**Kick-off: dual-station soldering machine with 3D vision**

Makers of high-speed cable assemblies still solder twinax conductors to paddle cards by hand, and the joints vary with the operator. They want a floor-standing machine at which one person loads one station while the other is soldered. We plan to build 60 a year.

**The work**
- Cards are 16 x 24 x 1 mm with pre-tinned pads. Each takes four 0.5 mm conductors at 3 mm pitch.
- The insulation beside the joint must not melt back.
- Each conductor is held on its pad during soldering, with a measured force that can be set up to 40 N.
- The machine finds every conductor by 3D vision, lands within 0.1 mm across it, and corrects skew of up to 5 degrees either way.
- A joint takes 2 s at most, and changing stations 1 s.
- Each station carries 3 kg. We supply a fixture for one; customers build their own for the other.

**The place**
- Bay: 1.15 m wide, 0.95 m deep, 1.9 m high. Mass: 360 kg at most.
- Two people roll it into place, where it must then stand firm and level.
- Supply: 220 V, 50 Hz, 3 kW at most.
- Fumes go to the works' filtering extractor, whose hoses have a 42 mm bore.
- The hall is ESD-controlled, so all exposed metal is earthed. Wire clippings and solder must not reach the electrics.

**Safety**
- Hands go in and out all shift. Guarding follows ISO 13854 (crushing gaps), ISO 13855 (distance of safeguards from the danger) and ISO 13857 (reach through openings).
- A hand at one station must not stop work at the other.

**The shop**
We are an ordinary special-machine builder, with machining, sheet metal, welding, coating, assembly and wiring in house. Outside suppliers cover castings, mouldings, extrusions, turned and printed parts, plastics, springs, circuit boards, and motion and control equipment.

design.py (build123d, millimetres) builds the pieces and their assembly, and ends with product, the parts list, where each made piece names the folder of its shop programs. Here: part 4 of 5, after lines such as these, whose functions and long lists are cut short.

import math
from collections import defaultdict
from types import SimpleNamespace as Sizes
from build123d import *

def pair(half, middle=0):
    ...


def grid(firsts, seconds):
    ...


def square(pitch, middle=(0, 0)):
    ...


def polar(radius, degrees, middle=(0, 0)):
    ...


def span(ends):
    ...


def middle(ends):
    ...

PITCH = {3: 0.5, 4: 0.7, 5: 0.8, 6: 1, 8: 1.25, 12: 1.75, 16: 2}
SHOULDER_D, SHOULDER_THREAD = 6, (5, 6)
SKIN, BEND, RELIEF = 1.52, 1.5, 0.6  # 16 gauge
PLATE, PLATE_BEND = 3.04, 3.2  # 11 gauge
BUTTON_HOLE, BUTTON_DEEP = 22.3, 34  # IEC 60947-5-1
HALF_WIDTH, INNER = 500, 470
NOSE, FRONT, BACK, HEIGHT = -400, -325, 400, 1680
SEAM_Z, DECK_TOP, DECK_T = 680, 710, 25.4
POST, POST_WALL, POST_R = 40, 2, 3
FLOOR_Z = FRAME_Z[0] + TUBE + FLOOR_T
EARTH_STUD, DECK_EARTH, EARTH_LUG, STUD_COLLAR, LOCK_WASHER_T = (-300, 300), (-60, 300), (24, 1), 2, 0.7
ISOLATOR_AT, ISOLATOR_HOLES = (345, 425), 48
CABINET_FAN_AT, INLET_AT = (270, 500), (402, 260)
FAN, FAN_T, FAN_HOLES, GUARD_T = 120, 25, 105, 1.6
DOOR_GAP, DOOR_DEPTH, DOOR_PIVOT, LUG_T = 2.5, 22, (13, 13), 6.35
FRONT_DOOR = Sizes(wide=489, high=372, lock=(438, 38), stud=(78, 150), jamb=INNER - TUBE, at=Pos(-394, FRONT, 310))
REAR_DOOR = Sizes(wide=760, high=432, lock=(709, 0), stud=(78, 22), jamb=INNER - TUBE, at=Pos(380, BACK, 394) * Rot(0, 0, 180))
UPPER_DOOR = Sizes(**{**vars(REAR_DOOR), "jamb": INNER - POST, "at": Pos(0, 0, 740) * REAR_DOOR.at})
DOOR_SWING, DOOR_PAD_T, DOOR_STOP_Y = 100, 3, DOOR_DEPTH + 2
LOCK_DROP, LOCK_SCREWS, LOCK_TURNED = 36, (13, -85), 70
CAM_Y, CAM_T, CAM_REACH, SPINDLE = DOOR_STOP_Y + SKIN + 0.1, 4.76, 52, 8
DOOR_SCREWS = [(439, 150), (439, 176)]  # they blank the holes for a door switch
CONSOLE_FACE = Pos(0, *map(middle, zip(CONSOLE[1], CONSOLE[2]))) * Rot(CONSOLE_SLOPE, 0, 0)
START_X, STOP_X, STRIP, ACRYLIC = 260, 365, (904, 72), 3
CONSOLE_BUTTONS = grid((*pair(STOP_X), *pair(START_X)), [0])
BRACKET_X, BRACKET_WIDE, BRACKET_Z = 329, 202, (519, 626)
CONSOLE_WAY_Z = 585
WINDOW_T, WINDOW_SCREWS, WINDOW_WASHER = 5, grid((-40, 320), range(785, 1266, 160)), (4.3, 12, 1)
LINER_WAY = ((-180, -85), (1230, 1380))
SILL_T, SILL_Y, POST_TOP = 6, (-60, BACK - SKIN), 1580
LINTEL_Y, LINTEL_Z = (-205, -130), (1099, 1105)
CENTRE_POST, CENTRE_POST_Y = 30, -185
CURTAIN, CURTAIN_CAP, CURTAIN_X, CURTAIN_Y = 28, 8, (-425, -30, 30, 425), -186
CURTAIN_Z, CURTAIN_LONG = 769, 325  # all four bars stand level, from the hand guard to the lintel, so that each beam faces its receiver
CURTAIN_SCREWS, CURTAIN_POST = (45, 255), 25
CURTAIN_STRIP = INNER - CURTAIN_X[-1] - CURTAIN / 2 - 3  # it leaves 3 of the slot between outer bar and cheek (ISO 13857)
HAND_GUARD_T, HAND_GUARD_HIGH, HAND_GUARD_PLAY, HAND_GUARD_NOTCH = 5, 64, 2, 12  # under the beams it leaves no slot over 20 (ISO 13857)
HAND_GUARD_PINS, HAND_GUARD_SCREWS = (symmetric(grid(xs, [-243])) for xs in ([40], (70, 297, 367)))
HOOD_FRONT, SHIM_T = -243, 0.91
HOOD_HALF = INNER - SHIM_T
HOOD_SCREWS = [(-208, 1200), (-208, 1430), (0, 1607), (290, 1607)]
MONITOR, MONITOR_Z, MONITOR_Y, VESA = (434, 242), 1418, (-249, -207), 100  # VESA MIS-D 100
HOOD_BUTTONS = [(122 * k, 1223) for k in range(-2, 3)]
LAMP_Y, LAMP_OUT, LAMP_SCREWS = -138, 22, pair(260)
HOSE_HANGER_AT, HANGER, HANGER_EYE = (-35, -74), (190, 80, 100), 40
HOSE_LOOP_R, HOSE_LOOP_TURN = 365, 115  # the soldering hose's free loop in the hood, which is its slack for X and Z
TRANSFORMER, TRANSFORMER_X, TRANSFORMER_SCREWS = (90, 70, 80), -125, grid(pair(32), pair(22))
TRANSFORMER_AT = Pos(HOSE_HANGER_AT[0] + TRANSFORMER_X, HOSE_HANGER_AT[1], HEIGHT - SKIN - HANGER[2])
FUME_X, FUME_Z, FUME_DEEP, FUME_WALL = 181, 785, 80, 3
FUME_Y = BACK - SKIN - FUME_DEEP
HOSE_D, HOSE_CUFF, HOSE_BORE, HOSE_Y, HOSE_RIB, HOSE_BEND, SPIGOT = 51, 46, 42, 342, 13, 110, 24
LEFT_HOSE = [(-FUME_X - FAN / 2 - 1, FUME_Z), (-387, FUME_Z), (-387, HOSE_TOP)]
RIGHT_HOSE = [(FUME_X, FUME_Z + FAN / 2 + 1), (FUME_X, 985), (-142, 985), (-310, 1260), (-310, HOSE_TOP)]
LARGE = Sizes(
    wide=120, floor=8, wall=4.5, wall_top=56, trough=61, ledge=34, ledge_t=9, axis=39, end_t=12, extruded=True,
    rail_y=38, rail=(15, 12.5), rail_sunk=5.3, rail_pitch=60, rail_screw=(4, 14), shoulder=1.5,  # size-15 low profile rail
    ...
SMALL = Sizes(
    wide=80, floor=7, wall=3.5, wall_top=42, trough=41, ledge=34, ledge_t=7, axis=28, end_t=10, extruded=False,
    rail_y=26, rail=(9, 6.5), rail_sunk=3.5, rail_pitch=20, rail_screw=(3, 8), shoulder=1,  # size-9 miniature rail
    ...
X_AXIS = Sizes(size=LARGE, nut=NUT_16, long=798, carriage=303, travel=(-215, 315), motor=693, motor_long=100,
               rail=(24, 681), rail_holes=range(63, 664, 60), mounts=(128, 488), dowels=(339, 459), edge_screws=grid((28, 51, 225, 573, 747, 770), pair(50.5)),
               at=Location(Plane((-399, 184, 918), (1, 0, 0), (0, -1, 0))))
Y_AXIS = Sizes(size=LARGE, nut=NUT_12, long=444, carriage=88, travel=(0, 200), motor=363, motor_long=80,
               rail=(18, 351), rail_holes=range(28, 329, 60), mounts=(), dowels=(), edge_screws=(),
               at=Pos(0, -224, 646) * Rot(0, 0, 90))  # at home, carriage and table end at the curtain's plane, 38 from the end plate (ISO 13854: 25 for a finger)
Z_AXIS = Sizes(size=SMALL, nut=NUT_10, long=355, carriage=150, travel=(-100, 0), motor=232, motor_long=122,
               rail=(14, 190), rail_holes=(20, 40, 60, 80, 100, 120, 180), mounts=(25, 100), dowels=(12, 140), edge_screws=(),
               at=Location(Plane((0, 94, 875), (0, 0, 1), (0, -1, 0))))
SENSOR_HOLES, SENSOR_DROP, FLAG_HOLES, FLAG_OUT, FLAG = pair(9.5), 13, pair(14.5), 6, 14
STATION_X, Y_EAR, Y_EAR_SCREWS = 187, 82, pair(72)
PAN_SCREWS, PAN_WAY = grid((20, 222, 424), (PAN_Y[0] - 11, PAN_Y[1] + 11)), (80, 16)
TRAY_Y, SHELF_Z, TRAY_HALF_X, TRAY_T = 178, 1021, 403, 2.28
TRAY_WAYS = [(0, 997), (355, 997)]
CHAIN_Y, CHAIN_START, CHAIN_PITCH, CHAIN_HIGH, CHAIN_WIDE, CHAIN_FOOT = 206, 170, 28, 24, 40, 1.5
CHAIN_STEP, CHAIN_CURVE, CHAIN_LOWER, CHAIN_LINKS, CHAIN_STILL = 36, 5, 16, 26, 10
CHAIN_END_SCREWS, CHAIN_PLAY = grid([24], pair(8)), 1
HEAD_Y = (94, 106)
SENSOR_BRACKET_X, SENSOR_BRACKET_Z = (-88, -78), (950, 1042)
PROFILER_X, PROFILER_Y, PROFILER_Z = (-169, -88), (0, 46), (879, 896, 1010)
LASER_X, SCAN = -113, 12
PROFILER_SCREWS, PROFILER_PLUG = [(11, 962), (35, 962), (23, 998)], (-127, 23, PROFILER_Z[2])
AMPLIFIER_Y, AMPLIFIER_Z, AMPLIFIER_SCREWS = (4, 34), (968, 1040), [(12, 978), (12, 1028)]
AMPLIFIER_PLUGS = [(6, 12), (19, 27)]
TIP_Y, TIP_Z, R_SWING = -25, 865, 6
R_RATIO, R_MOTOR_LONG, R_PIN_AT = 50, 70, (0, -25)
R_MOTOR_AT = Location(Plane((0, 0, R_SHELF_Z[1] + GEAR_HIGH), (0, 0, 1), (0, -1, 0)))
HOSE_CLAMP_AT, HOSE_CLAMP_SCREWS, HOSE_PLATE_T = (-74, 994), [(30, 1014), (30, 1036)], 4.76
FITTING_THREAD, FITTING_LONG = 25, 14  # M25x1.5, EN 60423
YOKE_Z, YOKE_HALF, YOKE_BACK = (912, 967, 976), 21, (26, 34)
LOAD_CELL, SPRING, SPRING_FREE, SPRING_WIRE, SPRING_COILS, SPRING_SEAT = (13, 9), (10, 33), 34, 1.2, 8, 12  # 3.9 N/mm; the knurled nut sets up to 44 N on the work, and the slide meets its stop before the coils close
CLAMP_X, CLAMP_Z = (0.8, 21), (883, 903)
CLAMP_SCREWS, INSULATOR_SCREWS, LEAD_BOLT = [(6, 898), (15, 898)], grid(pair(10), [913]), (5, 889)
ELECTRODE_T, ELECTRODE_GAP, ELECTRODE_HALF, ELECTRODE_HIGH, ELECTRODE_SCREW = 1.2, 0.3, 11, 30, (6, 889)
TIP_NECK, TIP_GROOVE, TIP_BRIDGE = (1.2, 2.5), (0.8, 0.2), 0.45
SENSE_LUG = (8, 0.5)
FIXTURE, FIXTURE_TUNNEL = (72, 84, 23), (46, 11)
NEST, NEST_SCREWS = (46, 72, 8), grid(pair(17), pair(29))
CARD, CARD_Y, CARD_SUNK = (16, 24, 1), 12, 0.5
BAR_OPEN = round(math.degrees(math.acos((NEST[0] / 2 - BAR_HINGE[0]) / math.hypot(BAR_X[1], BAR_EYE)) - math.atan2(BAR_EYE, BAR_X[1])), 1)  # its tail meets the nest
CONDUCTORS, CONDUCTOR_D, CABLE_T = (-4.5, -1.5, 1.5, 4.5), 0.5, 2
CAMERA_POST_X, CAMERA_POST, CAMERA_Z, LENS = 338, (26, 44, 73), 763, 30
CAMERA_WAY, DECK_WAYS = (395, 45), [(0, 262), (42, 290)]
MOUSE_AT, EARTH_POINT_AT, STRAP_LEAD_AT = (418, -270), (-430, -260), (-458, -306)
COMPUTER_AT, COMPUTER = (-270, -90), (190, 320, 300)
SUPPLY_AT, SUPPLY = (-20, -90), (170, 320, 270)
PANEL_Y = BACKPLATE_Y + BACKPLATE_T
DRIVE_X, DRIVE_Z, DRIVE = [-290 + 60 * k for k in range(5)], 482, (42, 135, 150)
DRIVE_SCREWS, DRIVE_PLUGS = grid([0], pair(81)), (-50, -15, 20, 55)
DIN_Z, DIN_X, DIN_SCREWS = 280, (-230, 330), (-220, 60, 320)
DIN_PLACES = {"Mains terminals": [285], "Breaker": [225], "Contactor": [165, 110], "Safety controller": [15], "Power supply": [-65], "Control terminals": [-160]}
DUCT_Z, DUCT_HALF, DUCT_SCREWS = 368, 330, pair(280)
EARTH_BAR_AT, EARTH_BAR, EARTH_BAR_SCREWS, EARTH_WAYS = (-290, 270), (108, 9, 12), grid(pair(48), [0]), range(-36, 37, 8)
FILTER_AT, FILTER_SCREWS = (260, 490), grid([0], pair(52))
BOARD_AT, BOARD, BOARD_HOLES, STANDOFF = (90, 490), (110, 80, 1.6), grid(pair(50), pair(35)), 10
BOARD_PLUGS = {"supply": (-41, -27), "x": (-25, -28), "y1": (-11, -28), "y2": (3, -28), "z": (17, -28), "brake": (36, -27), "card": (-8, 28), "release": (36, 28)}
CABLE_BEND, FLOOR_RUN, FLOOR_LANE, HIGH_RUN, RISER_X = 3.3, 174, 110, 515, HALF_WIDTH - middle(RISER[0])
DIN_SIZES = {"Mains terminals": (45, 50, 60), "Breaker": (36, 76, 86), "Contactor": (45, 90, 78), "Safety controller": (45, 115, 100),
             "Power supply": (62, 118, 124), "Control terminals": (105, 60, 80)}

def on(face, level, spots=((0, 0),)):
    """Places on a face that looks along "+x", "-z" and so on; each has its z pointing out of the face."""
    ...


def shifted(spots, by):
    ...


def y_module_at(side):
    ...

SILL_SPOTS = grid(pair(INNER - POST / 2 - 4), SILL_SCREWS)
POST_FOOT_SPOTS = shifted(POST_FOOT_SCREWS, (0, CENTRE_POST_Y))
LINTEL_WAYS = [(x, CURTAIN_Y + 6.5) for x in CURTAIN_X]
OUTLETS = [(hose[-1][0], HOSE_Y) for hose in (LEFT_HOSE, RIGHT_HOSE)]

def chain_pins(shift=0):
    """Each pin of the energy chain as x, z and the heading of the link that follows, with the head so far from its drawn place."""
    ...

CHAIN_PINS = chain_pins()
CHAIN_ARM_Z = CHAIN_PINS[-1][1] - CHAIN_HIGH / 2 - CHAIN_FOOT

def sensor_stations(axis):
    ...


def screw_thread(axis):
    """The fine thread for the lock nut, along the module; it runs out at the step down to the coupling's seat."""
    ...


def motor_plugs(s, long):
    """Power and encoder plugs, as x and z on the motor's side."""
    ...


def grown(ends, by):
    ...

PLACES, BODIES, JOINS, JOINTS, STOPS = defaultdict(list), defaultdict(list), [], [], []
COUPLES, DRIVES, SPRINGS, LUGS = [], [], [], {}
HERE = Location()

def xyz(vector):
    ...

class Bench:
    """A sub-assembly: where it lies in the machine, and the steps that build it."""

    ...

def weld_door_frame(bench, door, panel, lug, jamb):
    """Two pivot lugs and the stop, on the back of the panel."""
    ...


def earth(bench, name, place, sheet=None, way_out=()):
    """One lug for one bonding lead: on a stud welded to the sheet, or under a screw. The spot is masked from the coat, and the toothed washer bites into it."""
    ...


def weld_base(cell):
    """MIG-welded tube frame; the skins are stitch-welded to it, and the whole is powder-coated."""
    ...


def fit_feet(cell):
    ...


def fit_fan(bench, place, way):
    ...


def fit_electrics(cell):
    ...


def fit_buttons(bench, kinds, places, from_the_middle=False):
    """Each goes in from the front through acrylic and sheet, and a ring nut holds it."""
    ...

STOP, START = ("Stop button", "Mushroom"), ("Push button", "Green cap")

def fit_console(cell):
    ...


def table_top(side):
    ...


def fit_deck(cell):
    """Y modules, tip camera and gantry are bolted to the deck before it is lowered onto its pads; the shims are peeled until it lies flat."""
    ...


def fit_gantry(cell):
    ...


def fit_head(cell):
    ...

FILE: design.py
def link_body(k):
    return "frame" if k < CHAIN_STILL else f"chain link {k + 1}" if k < CHAIN_LINKS else "x carriage"


def chain_bends(shift):
    headings = [heading for *_, heading in chain_pins(shift)]
    return {f"chain {k + 1}": headings[k - 1] - headings[k] for k in range(CHAIN_STILL, CHAIN_LINKS)}


def fit_chain(cell):
    places = [Pos(x, CHAIN_Y, z) * Rot(0, -heading, 0) for x, z, heading in CHAIN_PINS]
    b = Bench("energy chain")
    last = b.put("Chain start", places[0] * Pos(-CHAIN_PITCH, 0, 0))
    for k, place in enumerate(places):
        link = b.copy("Chain link" if k < CHAIN_LINKS else "Chain end", place, link_body(k))
        b.steps.append({"put": [link], "in_place": "opened"})  # its cheeks spring open over the last link's pins
        if k < CHAIN_STILL:
            JOINS.append([link, last, "linked"])
        last = link
    cell.take(b, "+y")
    cell.screws("Button", 4, 8, on("+z", SHELF_Z + 2 * CHAIN_FOOT, shifted(CHAIN_END_SCREWS, (CHAIN_START, CHAIN_Y))))
    cell.screws("Button", 4, 8, on("+z", CHAIN_ARM_Z + 2 * CHAIN_FOOT, shifted(CHAIN_END_SCREWS, (CHAIN_PINS[-1][0], CHAIN_Y))), "x carriage")
    for k, (name, bend) in enumerate(chain_bends(0).items(), CHAIN_STILL):
        x, z, _ = CHAIN_PINS[k]
        cell.joint(name, "hinge", link_body(k - 1), link_body(k), (x, CHAIN_Y, z), "+y", range=list(grown((-bend, CHAIN_STEP - bend), CHAIN_PLAY)), limp=True)


def fit_canopy(cell):
    """Cheeks, rear wall, posts and lintel, welded and coated as one."""
    b = Bench("canopy")
    post_y = BACK - SKIN - POST / 2
    wall = b.put("Rear wall", Pos(0, BACK, 0))
    b.put("Wall rib", Pos(0, BACK - SKIN, 0), "-y", weld=wall)
    posts, liners = [], []
    for side, hand, out in ((-1, "left", "-x"), (1, "right", "+x")):
        x = side * (INNER - POST / 2)
        posts.append(b.put("Rear post", Pos(x, post_y, DECK_TOP + SILL_T), "-y", weld=wall))
        sill = b.put("Sill", Pos(x, 0, DECK_TOP + SILL_T / 2) * Rot(0, 180 * (side < 0), 0), "-z", weld=posts[-1])
        liners.append(b.put("Cheek liner", Pos(side * (INNER + SKIN / 2), 0, 0), out, weld=[posts[-1], sill]))
        b.fit("Clinch nut M5", on(out, side * (INNER + SKIN), HOOD_SCREWS), 5, press=liners[-1])
        b.put(f"Upper cheek {hand}", Pos(side * HALF_WIDTH, 0, 0), out, weld=liners[-1])
    stop = weld_door_frame(b, UPPER_DOOR, wall, "Upper door lug", posts[1])
    b.put("Top tie", Pos(0, BACK - SKIN - CENTRE_POST / 2, POST_TOP - POST / 2), "-y", weld=posts)
    lintel = b.put("Lintel", Pos(0, 0, LINTEL_Z[0]), "-y", 200, weld=liners)
    post = b.put("Centre post", Pos(0, CENTRE_POST_Y, DECK_TOP + PLATE), "-z", weld=lintel)
    b.put("Post foot", Pos(0, CENTRE_POST_Y, DECK_TOP), "-z", weld=post)
    for x in CURTAIN_X:
        b.put("Curtain post", Pos(x, CURTAIN_Y + (CURTAIN + CURTAIN_POST) / 2, LINTEL_Z[0]), "-y", 200, weld=lintel)
    for side, liner in zip((-1, 1), liners):
        b.put("Curtain strip", Pos(side * (INNER - CURTAIN_STRIP / 2), CURTAIN_Y - CURTAIN / 2, LINTEL_Z[0]), "-y", 200, weld=[liner, lintel])

    for side, out, within in ((-1, "-x", "+x"), (1, "+x", "-x")):
        b.put("Liner grommet", Pos(side * (INNER + SKIN / 2), 0, 0), within)
        cell.put("Riser grommet", Pos(side * RISER_X, 0, SEAM_Z))
        pane = HALF_WIDTH - SKIN - WINDOW_T
        b.put("Window", Pos(side * (pane + WINDOW_T / 2), 0, 0), within)
        b.screws("Button", 4, 16, on(out, side * HALF_WIDTH, WINDOW_SCREWS))
        b.fit("Window washer", on(within, side * pane, WINDOW_SCREWS), 80)
        b.fit("Locking nut M4", on(within, side * (pane - WINDOW_WASHER[2]), WINDOW_SCREWS), 80)
    for x, turn in zip(pair(FUME_X), (0, 90)):
        b.put("Fume box", Pos(x, FUME_Y, FUME_Z) * Rot(0, turn, 0), "-y")
        b.fit("Tapping screw 13", on("+y", BACK, square(FAN_HOLES, (x, FUME_Z))), 15)
        fan = on("-y", FUME_Y, [(x, FUME_Z)])[0]
        fit_fan(b, fan, "-y")
        b.put("Fan guard", fan * Pos(0, 0, FAN_T), "-y")
        b.fit("Tapping screw 38", on("-y", FUME_Y - FAN_T - GUARD_T, square(FAN_HOLES, (x, FUME_Z))), 40)
    earth(b, "canopy", on("-y", BACK - SKIN, [(DECK_WAYS[1][0], 880)])[0] * Rot(0, 0, -90), wall)
    b.fit("Lintel grommet", on("+z", LINTEL_Z[1], LINTEL_WAYS), 20)
    b.put("Lamp", Pos(0, LAMP_Y, LINTEL_Z[1]))
    b.screws("Button", 4, 8, on("+z", LINTEL_Z[1] + 2, grid(LAMP_SCREWS, [LAMP_Y])))
    hang_door(b, "upper door", UPPER_DOOR, stop)
    cell.take(b, "+z", 600)
    cell.screws("Flange", 6, 16, on("+z", DECK_TOP + SILL_T, SILL_SPOTS))
    cell.screws("Flange", 5, 12, on("+z", DECK_TOP + PLATE, POST_FOOT_SPOTS))


def fit_curtains(cell):
    for k, x in enumerate(CURTAIN_X):
        bar, kind, cap = Pos(x, CURTAIN_Y, CURTAIN_Z), ("emitter", "receiver")[k % 2], ("Curtain cap", "Curtain top cap", "Curtain top cap", "Curtain boot")[k]
        cell.unit([(f"Curtain {kind}", bar), ("Curtain cap", bar), (cap, bar * Pos(0, 0, CURTAIN_LONG - CURTAIN_CAP))], "-y")
        cell.screws("Button", 4, 8, on("+y", CURTAIN_Y + CURTAIN / 2 + POST_WALL, [(x, CURTAIN_Z + up) for up in CURTAIN_SCREWS]), travel=40)
        cell.round_the_corner((math.copysign(STATION_X, x) - x, 0, 0), (0, NOSE, 0))
    cell.put("Hand guard", Pos(0, 0, DECK_TOP), travel=30)
    cell.round_the_corner((0, NOSE, 0))
    cell.screws("Flange", 5, 16, on("+z", DECK_TOP + HAND_GUARD_T, HAND_GUARD_SCREWS))


def fit_hood(cell):
    """The clips ride loose on the fume hoses, and are tightened through the upper door once the hood is on."""
    hoses = []
    for k, (piece, corners, way) in enumerate((("Left hose", LEFT_HOSE, "-x"), ("Right hose", RIGHT_HOSE, "+z")), 1):
        b = Bench(piece.lower(), Pos(0, HOSE_Y, 0))
        hoses.append(b.put(piece))
        (x, z), (top_x, top_z) = corners[0], corners[-1]
        b.put("Hose clip", Pos(x, 0, z) * Rot(0, -90 * (way == "-x"), 0) * Pos(0, 0, SPIGOT / 2), "+x" if way == "-x" else "-z", 25, clamp=hoses[-1])
        b.put("Hose clip", Pos(top_x, 0, top_z - SPIGOT / 2), "+z", 25, clamp=hoses[-1])
        cell.take(b, way, SPIGOT)
        cell.round_the_corner((0, 0, HEIGHT - DECK_TOP))
        JOINS.append([hoses[-1], f"Fume box-{k}", "press"])

    b = Bench("hood")
    hood = b.put("Hood")
    b.put("Monitor bracket", Pos(0, HOOD_FRONT + SKIN, MONITOR_Z), "+y", weld=hood)
    b.put("Hose hanger", Pos(*HOSE_HANGER_AT, HEIGHT - SKIN), "-z", weld=hood)
    for spot, hose in zip(OUTLETS, hoses):
        b.put("Fume outlet", Pos(*spot, HEIGHT), weld=hood, press=hose)
    for side, out in ((-1, "-x"), (1, "+x")):
        b.put("Hood side", Pos(side * (HOOD_HALF - SKIN / 2), 0, 0), out, weld=hood)
    earth(b, "hood", on("+y", HOOD_FRONT + SKIN, [(330, 1300)])[0], hood)
    eye = [(HOSE_HANGER_AT[1], HEIGHT - SKIN - HANGER_EYE)]
    b.fit("Hose fitting", on("+x", HOSE_HANGER_AT[0] + PLATE, eye), 40)
    b.fit("Fitting nut", on("-x", HOSE_HANGER_AT[0], eye), 20)
    b.round_the_corner((0, HANGER[1], 0), (0, 0, LINTEL_Z[0] - HEIGHT))
    b.put("Pulse transformer", TRANSFORMER_AT, "+y", 100)
    b.screws("Cap", 5, 12, [TRANSFORMER_AT * place for place in on("-z", -PLATE, TRANSFORMER_SCREWS)])
    b.put("Fascia", Pos(0, HOOD_FRONT, 0), "-y", glue=hood)  # on foam tape, which is not drawn
    monitor = b.unit([("Monitor", Pos(0, 0, MONITOR_Z)), ("Monitor screen", Pos(0, 0, MONITOR_Z))], "-y")
    JOINS.append([*monitor, "glue"])  # as sold, its glass is bonded behind the bezel
    b.screws("Button", 4, 8, on("+y", MONITOR_Y[1] + SKIN, square(VESA, (0, MONITOR_Z))))
    kinds = (("Push button", "Black cap"), START, ("Shrouded button", "Amber cap"), ("Push button", "Blue cap"), STOP)
    fit_buttons(b, kinds, on("-y", HOOD_FRONT - ACRYLIC, HOOD_BUTTONS))
    cell.take(b, "+z", 600)
    for side, within in ((-1, "+x"), (1, "-x")):
        for y, z in HOOD_SCREWS:  # each is brought in under the lintel
            way_out, high = [(0, LINTEL_Y[1] + 50 - y, 0), (0, 0, LINTEL_Z[0] - 100 - z), (0, NOSE, 0)], z > POST_TOP
            cell.put("Hood shim", Pos(side * (INNER - SHIM_T / 2), y, z) * Rot(-90 * high, 0, 0), "-z" if high else "+y", 35)
            cell.round_the_corner((-100 * side, 0, 0), *way_out)
            cell.screws("Flange", 5, 8, on(within, side * (HOOD_HALF - SKIN), [(y, z)]), travel=100)
            cell.round_the_corner(*way_out)


def hang_door(cell, name, door, stop):
    """The leaf turns on two shoulder screws in the lugs; the cam turns in behind the stop and squeezes its pad by a third."""
    b, lock, (x, z) = Bench(name, door.at, name), f"{name} lock", door.lock
    turned_by = LOCK_TURNED * (door is FRONT_DOOR)
    spindle = Pos(x, 0, z) * Rot(0, turned_by, 0)
    if door is FRONT_DOOR:
        leaf = b.put("Front door")
        latch = b.unit([("Lock case", Pos(x, 0, z)), ("Lock handle", spindle, lock)], "-y")
        b.screws("Button", 3, 5, on("+y", SKIN, [(x, z + a) for a in LOCK_SCREWS]))
        b.screws("Button", 3, 6, on("-y", 0, DOOR_SCREWS))
        b.fit("Nut M3", on("+y", SKIN, DOOR_SCREWS), 10)
    else:
        leaf = b.put("Rear door")
        latch = b.unit([("Latch barrel", spindle), ("Latch insert", spindle, lock)], "-y")
        b.fit("Ring nut", on("+y", SKIN, [door.lock]), 35)
    earth(b, name, on("+y", SKIN, [door.stud])[0] * Rot(0, 0, 90), leaf)

    def fit_cam(bench, at):
        bench.step([bench.copy("Door cam", at * spindle * Pos(0, CAM_Y + CAM_T, 0) * Rot(90, 0, 0), lock)], b.way("+y"), 28)
        bench.screws("Flange", 5, 8, [at * on("+y", CAM_Y + CAM_T, [door.lock])[0]], lock, 40)

    if turned_by:
        fit_cam(b, HERE)
    out = "-y" if door is FRONT_DOOR else "+y"
    pivot, edge = door.at * Pos(*DOOR_PIVOT), door.high / 2 + DOOR_GAP
    pad = cell.put("Door pad", door.at * Pos(door.wide, DOOR_STOP_Y, 0), out, glue=stop)
    cell.fit("Door washer", [pivot * Pos(0, 0, -edge)], 10)
    cell.take(b, out, 100)
    for place in (on("+z", -edge)[0], on("-z", edge)[0]):
        cell.fit("Shoulder screw 6x5", [pivot * place], 60)
        cell.round_the_corner(Vector(b.way("+y")) * 80)
    if not turned_by:
        fit_cam(cell, door.at)
    b.joint(name, "hinge", "frame", name, (*DOOR_PIVOT, 0), "-z", range=[0, DOOR_SWING], after={lock: 90 - turned_by}, holds_by="hand")
    b.joint(lock, "hinge", name, lock, (x, 10, z), "+y", range=[-turned_by, 90 - turned_by], holds_by=latch)
    STOPS.append({"joint": name, "at": 0, "between": [leaf, pad]})


def lay_out_deck(cell, deck):
    cell.put("Mouse", Pos(*MOUSE_AT, DECK_TOP), travel=30, rests=deck)
    cell.put("Earth point", Pos(*EARTH_POINT_AT, DECK_TOP), travel=30, rests=deck)
    cell.put("Wrist band", Pos(*EARTH_POINT_AT, DECK_TOP), travel=45, rests=deck)
    lead = Pos(*STRAP_LEAD_AT, DECK_TOP + 7)
    clips = cell.unit([("Strap lead", lead), ("Strap clip", lead * Pos(6, 0, 0)), ("Strap clip", lead * Pos(166, 0, 0))])[1:]
    JOINS.extend([clip, deck, "rests"] for clip in clips)


def build_cell():
    cell = Bench("cell")
    front_stop, rear_stop = weld_base(cell)
    fit_feet(cell)
    fit_electrics(cell)
    fit_console(cell)
    hang_door(cell, "front door", FRONT_DOOR, front_stop)
    hang_door(cell, "rear door", REAR_DOOR, rear_stop)
    deck = fit_deck(cell)
    fit_gantry(cell)
    fit_head(cell)
    fit_chain(cell)
    fit_canopy(cell)
    fit_curtains(cell)
    fit_hood(cell)
    lay_out_deck(cell, deck)
    return cell.steps


# ---------------------------------------------------------------- cables

MAINS, SIGNAL, LOW_VOLTS, EARTH, RUBBER = "grey plastic", "dark grey plastic", "blue plastic", "#8fb428 plastic", "black rubber"


def run(d, corners, body="frame"):
    """The points of a cable along these corners, each rounded to more than three diameters."""
    corners = [Vector(c) for c in corners]
    ways = [(b - a).normalized() for a, b in zip(corners, corners[1:])]
    points = [(corners[0], ways[0])]
    for corner, before, after in zip(corners[1:], ways, ways[1:]):
        reach = CABLE_BEND * d * math.tan(math.radians(before.get_angle(after)) / 2)
        points += [(corner - before * reach, before), (corner + after * reach, after)]
    return [[body, xyz(p), xyz(way)] for p, way in (*points, (corners[-1], ways[-1]))]


def cable(d, finish, *corners, body="frame"):
    return {"d": d, "finish": finish, "through": run(d, corners, body)}


def drive_plug(k, plug):
    """From above the drives down into one of a drive's front plugs: 0 bus, 1 inputs, 2 encoder, 3 motor."""
    x, y, z = DRIVE_X[k], PANEL_Y + DRIVE[1] + 8, DRIVE_Z + DRIVE_PLUGS[plug]
    return [(x, y + 22 + 8 * (3 - plug), 590), (x, y + 22 + 8 * (3 - plug), z), (x, y, z)]

def board_plug(name, out=60):
    """The cable ends in a plug that stands on the board; the plug is not drawn"""
    x, y = BOARD_PLUGS[name]
    return [(BOARD_AT[0] + x, PANEL_Y + STANDOFF + BOARD[2] + up, BOARD_AT[1] - y) for up in (out, 4)]


def sensor_input(axis, k, n):
    """From above the drives: a limit sensor goes to its drive, the home sensor to the board."""
    x, y, _ = board_plug(axis)[0]
    return [(x, y, 590), *board_plug(axis)] if n == 1 else drive_plug(k, 1)


def terminal(name, side, across=0, k=0):
    """A terminal on top (1) or below (-1) a rail device, as x and z."""
    return DIN_PLACES[name][k] + across, DIN_Z + side * DIN_SIZES[name][2] / 2


def from_below(name, across=0, k=0):
    x, z = terminal(name, -1, across, k)
    return [(x, PANEL_Y + 25, FLOOR_RUN), (x, PANEL_Y + 25, z)]


def along_floor(x, name, across=0, k=0):
    """Down in front of the backplate, under it, and up into a rail device."""
    corners = from_below(name, across, k)
    return [(x, FLOOR_LANE, HIGH_RUN), (corners[0][0], FLOOR_LANE, FLOOR_RUN), *corners]


def from_above(name, across=0):
    """Down behind the drives and into the face of a rail device."""
    x = DIN_PLACES[name][0] + across
    return [(x, 372, 590), (x, 372, DIN_Z), (x, PANEL_Y + DIN_SIZES[name][1], DIN_Z)]


def computer_port(k):
    x, y, z = COMPUTER_AT[0] - 70 + 22 * k, COMPUTER_AT[1] + 120, FLOOR_Z + COMPUTER[2]
    return [(x, y, HIGH_RUN + 20), (x, y, z)]


def over_backplate(x, k):
    """From behind the backplate over its top rail to the computer."""
    return [(x, 240, 645), (x, 100, 645), (x, 100, HIGH_RUN + 20), *computer_port(k)]


def cabinet_cables():
    drive_foot, filter_foot = DRIVE_Z - DRIVE[2] / 2, FILTER_AT[1] - 44
    links = [(5, MAINS, terminal("Breaker", 1, -5), (FILTER_AT[0] + 20, filter_foot)),
             (5, MAINS, (FILTER_AT[0] - 10, filter_foot), terminal("Contactor", 1, -10)),
             (5, MAINS, (FILTER_AT[0] - 10, filter_foot), terminal("Power supply", 1, 15)),
             (4, LOW_VOLTS, terminal("Power supply", 1, -15), terminal("Safety controller", 1, -5)),
             (4, LOW_VOLTS, terminal("Power supply", 1, -15), terminal("Control terminals", 1, 20)),
             *((4, LOW_VOLTS, terminal("Safety controller", 1, -5), terminal("Contactor", 1, 15, k)) for k in (0, 1)),  # the coils
             *((4, SIGNAL, terminal("Safety controller", 1, -5), (x, drive_foot)) for x in DRIVE_X)]
    cables = []
    for k, (d, finish, (x0, z0), (x1, z1)) in enumerate(links):
        y, z = PANEL_Y + 15 + 6 * (k % 5), DUCT_Z - 4 + 6 * (k // 5)
        cables.append(cable(d, finish, (x0, y, z0), (x0, y, z), (x1, y, z), (x1, y, z1)))
    # From a contactor's load side, below, up beside it to the duct: the first feeds the second's line side, and the second the drives
    for n, (k, (x1, z1)) in enumerate([(0, terminal("Contactor", 1, -10, 1)), *((1, (x, drive_foot)) for x in DRIVE_X)]):
        (x0, z0), gap, y, z = terminal("Contactor", -1, 15, k), DIN_PLACES["Contactor"][k] + (27, -40)[k], PANEL_Y + 13 + 6 * n, DUCT_Z - 10
        cables.append(cable(5, MAINS, (x0, y, z0), (x0, y, z0 - 22), (gap, y, z0 - 22), (gap, y, z), (x1, y, z), (x1, y, z1)))
    (inlet_x, inlet_z), (switch_x, switch_z), switch_y = INLET_AT, ISOLATOR_AT, FRONT + 45
    case_back = COMPUTER_AT[1] + COMPUTER[1] / 2
    fan_x, fan_y, fan_z = SKIN - HALF_WIDTH + 12, CABINET_FAN_AT[0], CABINET_FAN_AT[1] - FAN / 2
    return cables + [
        cable(9, MAINS, (inlet_x, BACK - 9, inlet_z), (inlet_x, 290, inlet_z), (inlet_x, 290, FLOOR_RUN), *from_below("Mains terminals", 15)),
        cable(9, MAINS, (switch_x + 10, switch_y, switch_z - 28), (switch_x + 10, switch_y, FLOOR_RUN), *from_below("Mains terminals")),
        cable(9, MAINS, (switch_x - 10, switch_y, switch_z - 28), (switch_x - 10, switch_y, FLOOR_RUN), *from_below("Breaker")),
        cable(7, MAINS, (SUPPLY_AT[0], case_back, 300), (SUPPLY_AT[0], FLOOR_LANE, 300), *along_floor(0, "Contactor", 0, 1)[1:]),
        cable(4, SIGNAL, (SUPPLY_AT[0] - 40, case_back, 260), (SUPPLY_AT[0] - 40, FLOOR_LANE, 260), *along_floor(0, "Safety controller", -3)[1:]),  # pulse enable
        cable(3, SIGNAL, *drive_plug(2, 1)[::-1], *from_above("Safety controller", -10)),  # which side the head is on
        cable(7, MAINS, (COMPUTER_AT[0], case_back, 400), (COMPUTER_AT[0], FLOOR_LANE, 400), *along_floor(0, "Power supply", 20)[1:]),
        *(cable(1.6, LOW_VOLTS, (fan_x + a, fan_y, fan_z), (fan_x + a, fan_y, FLOOR_RUN), *from_below("Control terminals", a - 45)) for a in pair(1)),
        cable(5, SIGNAL, (SUPPLY_AT[0] - 60, 30, FLOOR_Z + SUPPLY[2]), (SUPPLY_AT[0] - 60, 30, HIGH_RUN + 20), *computer_port(6)),
        cable(5, SIGNAL, *drive_plug(4, 0)[::-1], (-30, 300, 590), *over_backplate(-30, 5)),
        cable(4, SIGNAL, *board_plug("card")[::-1], (30, 300, 590), *over_backplate(30, 4)),
        *(cable(5, SIGNAL, *drive_plug(k, 0)[:0:-1], *drive_plug(k + 1, 0)[1:]) for k in range(4)),
        cable(5, SIGNAL, *drive_plug(0, 0)[:0:-1], (-200, 360, DIN_Z), (-200, PANEL_Y + DIN_SIZES["Control terminals"][1], DIN_Z)),
        *(cable(4, LOW_VOLTS, *board_plug(plug, 140)[::-1], (DIN_PLACES[name][0], 344, DIN_Z), (DIN_PLACES[name][0], PANEL_Y + DIN_SIZES[name][1], DIN_Z))
          for plug, name in (("supply", "Power supply"), ("release", "Safety controller")))]


def module_cables():
    """Motors, encoders and sensors of X, Y1 and Y2."""
    cables, half, sensor_z = [], LARGE.wide / 2, LARGE.wall_top - SENSOR_DROP
    for k, (side, name) in enumerate(((-1, "y1"), (1, "y2"))):
        def own(*spots):
            return [(y_module_at(side) * Pos(*spot)).position for spot in spots]
        for plug, (u, w) in zip((3, 2), motor_plugs(LARGE, Y_AXIS.motor_long)):
            u, w, out, low = Y_AXIS.motor + u, LARGE.axis + w, PAN_WAY[0] + 6.4 * (plug - 2.5), PAN_WAY[1] + 2.5
            cables.append(cable(6, RUBBER, *own((u, LARGE.flange / 2 + 13, w), (u, out, w), (u, out, low), (490, out, low), (515, out, -56)), *drive_plug(k, plug)))
        for n, u in enumerate(sensor_stations(Y_AXIS)):
            out, lane, low = half + 6, PAN_WAY[0] + 3.5 * (1 - n), PAN_WAY[1] - 4.5
            cables.append(cable(3, SIGNAL, *own((u, out, sensor_z - 3.5), (u, out, low), (u + 30, lane, low), (480, lane, low), (500, lane, -56)), *sensor_input(name, k, n)))
    way_x, way_y = DECK_WAYS[0]
    for n, (u, w) in enumerate(motor_plugs(LARGE, X_AXIS.motor_long)):
        plug, (x, z), across = (X_AXIS.at * Pos(X_AXIS.motor + u, LARGE.flange / 2 + 13, LARGE.axis + w)).position, TRAY_WAYS[1], 7 * n - 3.5
        cables.append(cable(6, RUBBER, plug, (plug.X, plug.Y, z - 8), (x + across, 200, z), (x + across, way_y + across, z), (way_x + 12, way_y + across, z),
                            (way_x + 12, way_y + across, 590), *drive_plug(2, 3 - n)))
    for n, u in enumerate(sensor_stations(X_AXIS)):
        (x, z), across = TRAY_WAYS[0], 4 * (n - 1)
        start = (X_AXIS.at * Pos(u, half + 7, sensor_z - 3.5)).position
        cables.append(cable(3, SIGNAL, start, (start.X, 165 - across, start.Z), (x + across, 175, z), (x + across, way_y, z), (x + across, way_y, 590), *sensor_input("x", 2, n)))
    return cables


def through_chain(d, slot, start, end, rest=()):
    """From the cabinet up behind the beam, through the energy chain in one of its six places, and on to the head."""
    aside, inward = 8 * (slot % 3 - 1), 7 * (slot // 3) - 3.5
    (way_x, way_y), y, low = DECK_WAYS[1], CHAIN_Y + aside, CHAIN_PINS[0][1] + inward
    x, back, turn = way_x - inward, way_y - aside, CHAIN_START + 65 - aside
    points = run(d, [*start, (x, back, 590), (x, back, low), (turn, back, low), (turn, y, low), (CHAIN_START, y, low)])
    for k in range(CHAIN_STILL - 1, CHAIN_LINKS):
        pin_x, pin_z, heading = CHAIN_PINS[k]
        link = Plane(Pos(pin_x, y, pin_z) * Rot(0, -heading, 0))
        points.append([link_body(k), xyz(link.from_local_coords((CHAIN_PITCH / 2, 0, -inward))), xyz(link.x_dir)])
    last_x, high = CHAIN_PINS[-1][0], CHAIN_PINS[-1][1] - inward
    points += run(d, [(last_x + 14, y, high), (last_x + 50 + aside, y, high), (last_x + 50 + aside, HEAD_Y[0], high), *end], "x carriage")
    return {"d": d, "finish": RUBBER, "through": [*points, *rest]}


def head_cables():
    out = SMALL.flange / 2 + 13
    z_plugs = [(Z_AXIS.at * Pos(Z_AXIS.motor + u, out, SMALL.axis + w)).position for u, w in motor_plugs(SMALL, Z_AXIS.motor_long)]
    r_plugs = [(Pos(0, TIP_Y, 0) * R_MOTOR_AT * Pos(u, out, w)).position for u, w in motor_plugs(SMALL, R_MOTOR_LONG)]
    cell_plug, hub_plug = (Vector(SENSOR_BRACKET_X[1] + x, y, AMPLIFIER_Z[1] + 6) for x, y in AMPLIFIER_PLUGS)
    eye, (hose_y, hose_z) = Vector(*PROFILER_PLUG) + (0, 0, 22), HOSE_CLAMP_AT
    cables = [through_chain(6, n + 1, drive_plug(3, 3 - n)[::-1], [plug - (40, 0, 0), plug]) for n, plug in enumerate(z_plugs)]
    for n, plug in enumerate(r_plugs):
        x, low, top = -60 + 8 * n, CHAIN_PINS[-1][1] - 3.5, CHAIN_PINS[-1][1] + span(Z_AXIS.travel) + 55
        loop = run(6, [(x, 15, top - 25), (x, 15, top), (x - 8, plug.Y, top), (x - 8, plug.Y, plug.Z), plug], "z carriage")  # slack for Z's travel
        cables.append(through_chain(6, n + 4, drive_plug(4, 3 - n)[::-1], [(x, 15, low), (x, 15, low + 22)], loop))
    cables += [
        through_chain(6, 3, over_backplate(-10, 3)[::-1], [eye + (0, 0, 70), eye]),
        through_chain(5, 0, from_above("Control terminals", 25)[::-1], [hub_plug + (0, 0, 78), hub_plug]),
        *(cable(3, SIGNAL, *from_above("Control terminals", 10 + 6 * n)[::-1], *sensor_input("z", 3, n)) for n in (0, 1)),
        cable(3, SIGNAL, *drive_plug(3, 1)[::-1], *from_above("Safety controller", 10)),
        cable(4, LOW_VOLTS, *board_plug("brake")[::-1], (BOARD_AT[0], 290, 590), *drive_plug(3, 3)),
        {"d": 2, "finish": SIGNAL, "through": run(2, [(-LOAD_CELL[0] / 2, TIP_Y, YOKE_Z[1] - 5), (-30, TIP_Y, YOKE_Z[1] - 5)], "tip yoke")
            + run(2, [(-85, -12, 905), (-104, -12, 905), (-104, -12, 1000), (-72, -8, 1062), cell_plug + (0, 0, 16), cell_plug], "x carriage")}]
    for n, u in enumerate(sensor_stations(Z_AXIS)):
        start = (Z_AXIS.at * Pos(u, SMALL.wide / 2 + 10.5, SMALL.wall_top - SENSOR_DROP)).position
        x, z = -64 - 4 * n, AMPLIFIER_Z[0] + 10 + 8 * n
        cables.append(cable(3, SIGNAL, start, (x, start.Y, start.Z), (x, start.Y, z), (x, AMPLIFIER_Y[1], z), body="x carriage"))

    # The transformer's primary and the sense pair rise in the left cheek. The soldering pair and the sense pair hang in the hose from the roof,
    # and end in two sleeved braids and two fine wires; inside the hose they are not drawn
    hanger_x, hanger_z, fitting = HOSE_HANGER_AT[0], HEIGHT - SKIN - HANGER_EYE, SMALL.wide / 2 + HOSE_PLATE_T + FITTING_LONG
    mouth, primary = hanger_x + PLATE + FITTING_LONG, TRANSFORMER_AT.position + (0, -TRANSFORMER[1] / 2 - 10, TRANSFORMER[2] / 2)
    secondary = TRANSFORMER_AT.position.X + TRANSFORMER[0] / 2 + 10

    def up_the_cheek(side):
        x, y, lane = SUPPLY_AT[0] + 20 * side, SUPPLY_AT[1] + 100, -130 + 20 * side
        return [(x, y, FLOOR_Z + SUPPLY[2] + 14), (x, y, 500), (-400, lane, 500), (-RISER_X, lane, 500), (-RISER_X, lane, 1300), (-380, lane, 1300)]
    cables += [cable(9, RUBBER, *up_the_cheek(-1), primary + (-200, -40, 0), primary + (0, -40, 0), primary),
               cable(3, SIGNAL, *up_the_cheek(1), *((x, hose_y + y, hanger_z - 7) for x, y in ((hanger_x - 270, 55), (hanger_x - 25, 55), (hanger_x - 25, 0), (mouth, 0))))]
    for side in (-1, 1):
        cables.append(cable(9, RUBBER, *((x, hose_y + y * side, hanger_z) for x, y in ((secondary, 10), (secondary + 15, 10), (hanger_x - 20, 4.6), (mouth, 4.6)))))
        tab = Vector(side * ELECTRODE_SCREW[0], TIP_Y - ELECTRODE_T / 2 - 1.4, ELECTRODE_SCREW[1] + SENSE_LUG[0])
        cables.append({"d": 1.2, "finish": SIGNAL, "through": run(1.2, [(fitting, hose_y + side, hose_z - 7), (2 * side, hose_y + side, hose_z - 7), (2 * side, hose_y + side, 970)], "z carriage")
                       + run(1.2, [(tab.X, hose_y + 14, 915), (tab.X, hose_y + 14, tab.Z + 5), tab + (0, 0, 5), tab], "tip")})
        lug = Vector(side * (CLAMP_X[1] + 3), TIP_Y + LEAD_BOLT[0] - 20, LEAD_BOLT[1])
        y = hose_y + 4 * side
        cables.append({"d": 6.5, "finish": RUBBER, "through": run(6.5, [(fitting, y, hose_z), (12 * side, y, hose_z), (12 * side, y, 970)], "z carriage")
                       + run(6.5, [(lug.X, hose_y + 8, 915), (lug.X, hose_y + 8, lug.Z), lug], "tip")})
    hose = []  # 1050 long, and held only by its two fittings
    for turn in (HOSE_LOOP_TURN * k / 5 for k in range(6)):
        (x, z), (way_x, way_z) = polar(HOSE_LOOP_R, 90 - turn, (mouth, hanger_z - HOSE_LOOP_R)), polar(1, -turn)
        hose.append(["frame", xyz((x, hose_y, z)), xyz((way_x, 0, way_z))])
    hose += [["z carriage", [x, hose_y, z], [-1, 0, rise]] for x, z, rise in ((125, 980, -0.03), (fitting, hose_z, 0.15))]
    return [*cables, {"d": 28, "finish": RUBBER, "through": hose}]


def down_the_cheek(lane):
    y = LINER_WAY[0][0] + 12 + 6.5 * lane
    return [(400, y, 1300), (RISER_X, y, 1300), (RISER_X, y, HIGH_RUN), (400, y, HIGH_RUN)]


def control_cables():
    """Buttons, curtains, lamp, monitor, fume fans and the tip camera."""
    cables = []
    for x, _ in CONSOLE_BUTTONS:
        side, stop = math.copysign(1, x), abs(x) == STOP_X
        toward = -side if stop else side
        start, way_x = (CONSOLE_FACE * Pos(x + 9 * toward, 0, -28)).position, side * BRACKET_X - 4 * toward
        name, across = ("Safety controller", 18 * side) if stop else ("Control terminals", 40 + 5 * side)
        cables.append(cable(4, SIGNAL, start, (way_x, start.Y - 2, start.Z), (way_x, start.Y - 2, CONSOLE_WAY_Z), (way_x, -260, CONSOLE_WAY_Z), (way_x, -200, HIGH_RUN), *along_floor(way_x, name, across)))
    for k, (x, z) in enumerate(HOOD_BUTTONS):
        name, across = ("Safety controller", 12 - 3 * k) if k >= 3 else ("Control terminals", 7 * k)  # reset and stop
        cables.append(cable(4, SIGNAL, (x, HOOD_FRONT - ACRYLIC + BUTTON_DEEP, z), (x, down_the_cheek(k)[0][1], z), *down_the_cheek(k), *along_floor(200 + 6 * k, name, across)))
    for k, way in enumerate(LINTEL_WAYS):
        cables.append(cable(4.5, "white plastic" if k in (1, 2) else RUBBER, (*way, CURTAIN_Z + CURTAIN_LONG), (*way, 1160), *down_the_cheek(5 + k),
                            *along_floor(240 + 6 * k, "Safety controller", (-12, -6, 6, 12)[k])))
    (way_x, way_y), (hole_x, hole_y), plug_z = DECK_WAYS[1], CAMERA_WAY, CAMERA_Z - 8
    fan_z = FUME_Z - FAN / 2 + 14
    return cables + [
        cable(4, LOW_VOLTS, *((x, LAMP_Y + LAMP_OUT, LINTEL_Z[1] + 8) for x in (LAMP_SCREWS[1] + 10, 330)), *down_the_cheek(9), *along_floor(270, "Control terminals", -8)),
        cable(4, LOW_VOLTS, (100, MONITOR_Y[1], MONITOR_Z - 60), (100, -110, MONITOR_Z - 60), *down_the_cheek(10), *along_floor(276, "Control terminals", -15)),
        cable(6, RUBBER, (125, MONITOR_Y[1], MONITOR_Z - 50), (125, -100, MONITOR_Z - 50), *down_the_cheek(11), *computer_port(2)),
        cable(5, RUBBER, (CAMERA_POST_X + 70, TIP_Y, plug_z), (428, TIP_Y, plug_z), (hole_x, hole_y, plug_z - 15), (hole_x, hole_y, HIGH_RUN + 20), *computer_port(1)),
        *(cable(1.6, "white plastic", (side * (FUME_X - FAN / 2), FUME_Y - 8 + a, fan_z),
                *((way_x + 15 * side, y + a, z) for y, z in ((way_y, fan_z), (way_y, 600), (360, 560), (360, FLOOR_RUN + 15))),
                *from_below("Control terminals", 4 * side + a - 30)) for side, a in grid((-1, 1), pair(1)))]


def earth_leads():
    """Each weldment, each door and the deck has a lead of its own to the earth bar; at a door it hangs slack beside the hinge.
    The drawer's lead hangs slack under it and ends on the front panel."""
    (way_x, way_y), y = DECK_WAYS[1], PANEL_Y + EARTH_BAR[1] / 2

    def through_deck(x, z):
        return [(x, way_y + 15, z), (x, way_y + 15, 600), (x, 364, 560), (x, 364, FLOOR_RUN)]

    def by_the_lane(x):
        return [(x, FLOOR_LANE, HIGH_RUN), (EARTH_BAR_AT[0], FLOOR_LANE, FLOOR_RUN)]
    doors = {"front door": FRONT_DOOR, "rear door": REAR_DOOR, "upper door": UPPER_DOOR}
    front, rear = (tuple((door.at * Pos(5, 60)).position)[:2] for door in (FRONT_DOOR, REAR_DOOR))
    routes = {"frame": [],
              "front door": [(*front, FLOOR_RUN), (front[0], y, FLOOR_RUN)],
              "rear door": [(*rear, FLOOR_RUN)],
              "upper door": [(*rear, 880), (330, 385, 880), (100, 385, 880), *through_deck(way_x + 3, 880)],
              "canopy": through_deck(way_x - 3, 820),
              "deck": [(*tuple(LUGS["deck"][1])[:2], 600), (DECK_EARTH[0] - 20, 364, 570), (DECK_EARTH[0] - 20, 364, FLOOR_RUN)],
              "console": [(240, -362, 600), *((BRACKET_X, a, CONSOLE_WAY_Z - 8) for a in (-362, -260)), (BRACKET_X, -200, HIGH_RUN), *by_the_lane(BRACKET_X)],
              "hood": [*down_the_cheek(-1), *by_the_lane(194)]}
    ways = [[(EARTH_BAR_AT[0] + x, y, z) for z in (FLOOR_RUN, EARTH_BAR_AT[1])] for x in EARTH_WAYS]
    cables = [cable(4, EARTH, *from_below("Mains terminals", -15)[::-1], *ways.pop())]
    for (name, route), way in zip(routes.items(), ways):
        start, on_door = LUGS[name], []
        if name in doors:
            on_door, z = run(4, start, name), start[0].Z - doors[name].at.position.Z
            start = [(doors[name].at * Pos(x, out, z - drop)).position for x, out, drop in ((65, 40, 70), (55, 55, 100), (5, 60, 140))]
        cables.append({"d": 4, "finish": EARTH, "through": on_door + run(4, [*start, *route, *way])})
    cables.append({"d": 4, "finish": EARTH, "through": run(4, LUGS["drawer"], "drawer") + run(4, LUGS["front panel"][::-1])})
    return cables


def wiring():
    return cabinet_cables() + module_cables() + head_cables() + control_cables() + earth_leads()


# ---------------------------------------------------------------- the show

def traverse(start, end, speed=400, **others):
    pitch, rest = 2 * CHAIN_PITCH, chain_bends(0)
    marks = [x for x in range(-8 * pitch, 8 * pitch, pitch) if min(start, end) < x < max(start, end)][::1 if end > start else -1]
    steps, last = [], start
    for x in (*marks, end):
        bends = {name: round(bend - rest[name], 2) for name, bend in chain_bends(x).items() if name not in ("chain 14", "chain 26")}
        along = {joint: round(a + (b - a) * (x - start) / (end - start), 1) for joint, (a, b) in others.items()}
        steps.append({"move": {"x": x, **along, **bends}, "seconds": round(max(abs(x - last) / speed, 0.1), 2), "steady": True})
        last = x
    return steps


def cycle():
    on_wire = CONDUCTOR_D - TIP_GROOVE[1]
    _, y, z = (table_top(-1) * Pos(0, CARD_Y - CARD[1] / 2 + 3, FIXTURE[2] + NEST[2] + CARD[2] - CARD_SUNK + on_wire)).position
    scanned, under_tip, down = round(middle(PROFILER_Y) - y), round(TIP_Y - y), round(z - TIP_Z + 0.1, 1)
    first, second, (left, right) = CONDUCTORS[0] - STATION_X, CONDUCTORS[-1] - STATION_X, pair(STATION_X, -LASER_X)
    press = [{"move": {"z": down - 3, "force slide": 3}, "seconds": 0.15}, {"move": {"z": down, "force slide": 0}, "seconds": 0.15}]  # 17 N
    return [
        *traverse(0, left + SCAN, y1=(0, scanned), speed=150), *traverse(left + SCAN, left - SCAN, speed=50),
        *traverse(left - SCAN, first, y1=(scanned, under_tip)),
        {"move": {"z": down + 1, "r": R_SWING}, "seconds": 0.6}, {"move": {"z": down, "r": 0}, "seconds": 0.15}, *press,
        {"move": {"z": down + 25, "r": -R_SWING}, "seconds": 0.25},
        *traverse(first, second),
        {"move": {"z": down, "r": 0}, "seconds": 0.25}, *press, {"move": {"z": 0}, "seconds": 0.6},
        *traverse(second, right - SCAN, y1=(under_tip, 0), y2=(0, scanned)), *traverse(right - SCAN, right + SCAN, speed=50),
        *traverse(right + SCAN, STATION_X, y2=(scanned, under_tip)),
        *({"move": {"z": z, "cable clamp": lift, "card clamp": lift}, "seconds": 0.55} for z, lift in ((down + 10, BAR_OPEN), (0, 0))),
        *traverse(STATION_X, 0, y2=(under_tip, 0))]


# ---------------------------------------------------------------- list of pieces

WHITE, GREY, BLACK = "#e6eaee paint", "#42484e paint", "#141516 paint"
ALUMINIUM, PROFILE, SHEET, STEEL = "aluminium 6061-T6", "aluminium 6063-T6", "steel DC01", "mild steel S235"


def made(material, finish, names):
    return {name: {"folder": name.lower().replace(" ", "_"), "material": material, "finish": finish} for name in names.split(", ")}


def bought(what, material, finish, grams, *threads, **more):
    return {"bought": what, "material": material, "finish": finish, "grams": grams, **({"threads": sum(threads, [])} if threads else {}), **more}


def threads(places, d, depth, pitch=None, male=False):
    return [{"male": male, "d": d, "pitch": pitch or PITCH[d], "from": xyz(place.position), "to": xyz((place * Pos(0, 0, -depth)).position)} for place in places]


def module_units(letter, axis, motor, motor_grams):
    s, nut, long = axis.size, axis.nut, span(axis.rail)
    guide, screw = f"linear ball guide size {s.rail[0]}, {long} long, with wipers", f"ball screw {nut.screw} x {nut.lead} C5, ends machined, with flanged nut"
    first, last = screw_thread(axis)
    return {
        f"{letter} rail": bought(guide, "steel", "steel", round(0.0068 * long * s.rail[0] * s.rail[1])),
        f"{letter} guide block": bought(guide, "steel", "steel", 90 if s is LARGE else 26, threads(on("+z", s.block[2], s.block_holes), s.m, s.block_thread)),
        f"{letter} ball screw": bought(screw, "steel", "steel", round(0.0052 * nut.screw ** 2 * axis.motor), threads(on("+z", last), s.thrust[0], last - first, s.nut_pitch, True)),
        f"{letter} ball nut": bought(screw, "steel", "steel", round(0.007 * nut.d ** 2 * nut.long)),
        f"{letter} motor": bought(motor, "aluminium", BLACK, round(0.75 * motor_grams)),
        f"{letter} rotor": bought(motor, "steel", "steel", round(0.25 * motor_grams))}


def size_units(s, prefix, thrust, idle):
    parts = {
        "lock nut": bought(f"bearing lock nut M{s.thrust[0]}x{s.nut_pitch} with a locking set screw", "steel", "steel", 9 if s is LARGE else 3.6,
                           threads(on("+z", s.nut[1]), s.thrust[0], s.nut[1], s.nut_pitch)),
        "coupling": bought(f"disc coupling {s.coupling[0]} mm with clamp hubs, bores {s.coupling_seat} and {s.shaft[0]}", "aluminium", "aluminium", 42 if s is LARGE else 16),
        "buffer": bought("urethane stop buffer {} x {}, 90 Shore A, on a steel body with M{} stud".format(*s.buffer, s.buffer_stud[0]), "steel", "black rubber",
                         16 if s is LARGE else 4, threads(on("+z", 0), *s.buffer_stud, male=True)),
        "bumper": bought("urethane bumper {} x {} x {}, 85 Shore A".format(*s.bumper), "TPU", "black rubber", 4.3 if s is LARGE else 2.2)}
    for kind, name, (bore, outer, wide, ring) in (("thrust", thrust, s.thrust), ("idle", idle, s.idle)):
        parts[f"{kind} outer ring"] = bought(name, "steel", "steel", round(0.0037 * wide * (outer ** 2 - ring ** 2), 1))
        parts[f"{kind} inner ring"] = bought(name, "steel", "steel", round(0.0055 * wide * (ring ** 2 - bore ** 2), 1))
    return {prefix + name if prefix else name.capitalize(): entry for name, entry in parts.items()}


def standard_parts():
    norms = {"Cap screw": "ISO4762", "Button screw": "ISO7380", "Sunk screw": "ISO10642", "Dowel": "ISO2338", "Nut": "ISO4032", "Thin nut": "ISO4035", "Washer": "ISO7089",
             "Clinch nut": "CLINCH", "Locking nut": "ISO10511"}
    parts = {name: {"bought": f"{norms[kind]} {size}"} for name in PLACES for kind, _, size in [name.rpartition(" ")] if kind in norms}
    for m, long, grams in ((5, 8, 2.5), (5, 12, 3), (5, 16, 3.5), (6, 16, 5.5)):
        parts[f"Flange screw M{m}x{long}"] = bought(f"flanged button head screw M{m}x{long}, class 10.9", "steel", "zinc steel", grams, threads(on("+z", 0), m, long, male=True))
    for long, grams in ((5, 4.5), (10, 5.5), (12, 6), (20, 8)):
        parts[f"Shoulder screw 6x{long}"] = bought(f"shoulder screw 6 x {long}, M5, class 12.9", "steel", "steel", grams, threads(on("+z", 0), *SHOULDER_THREAD, male=True))
    return parts
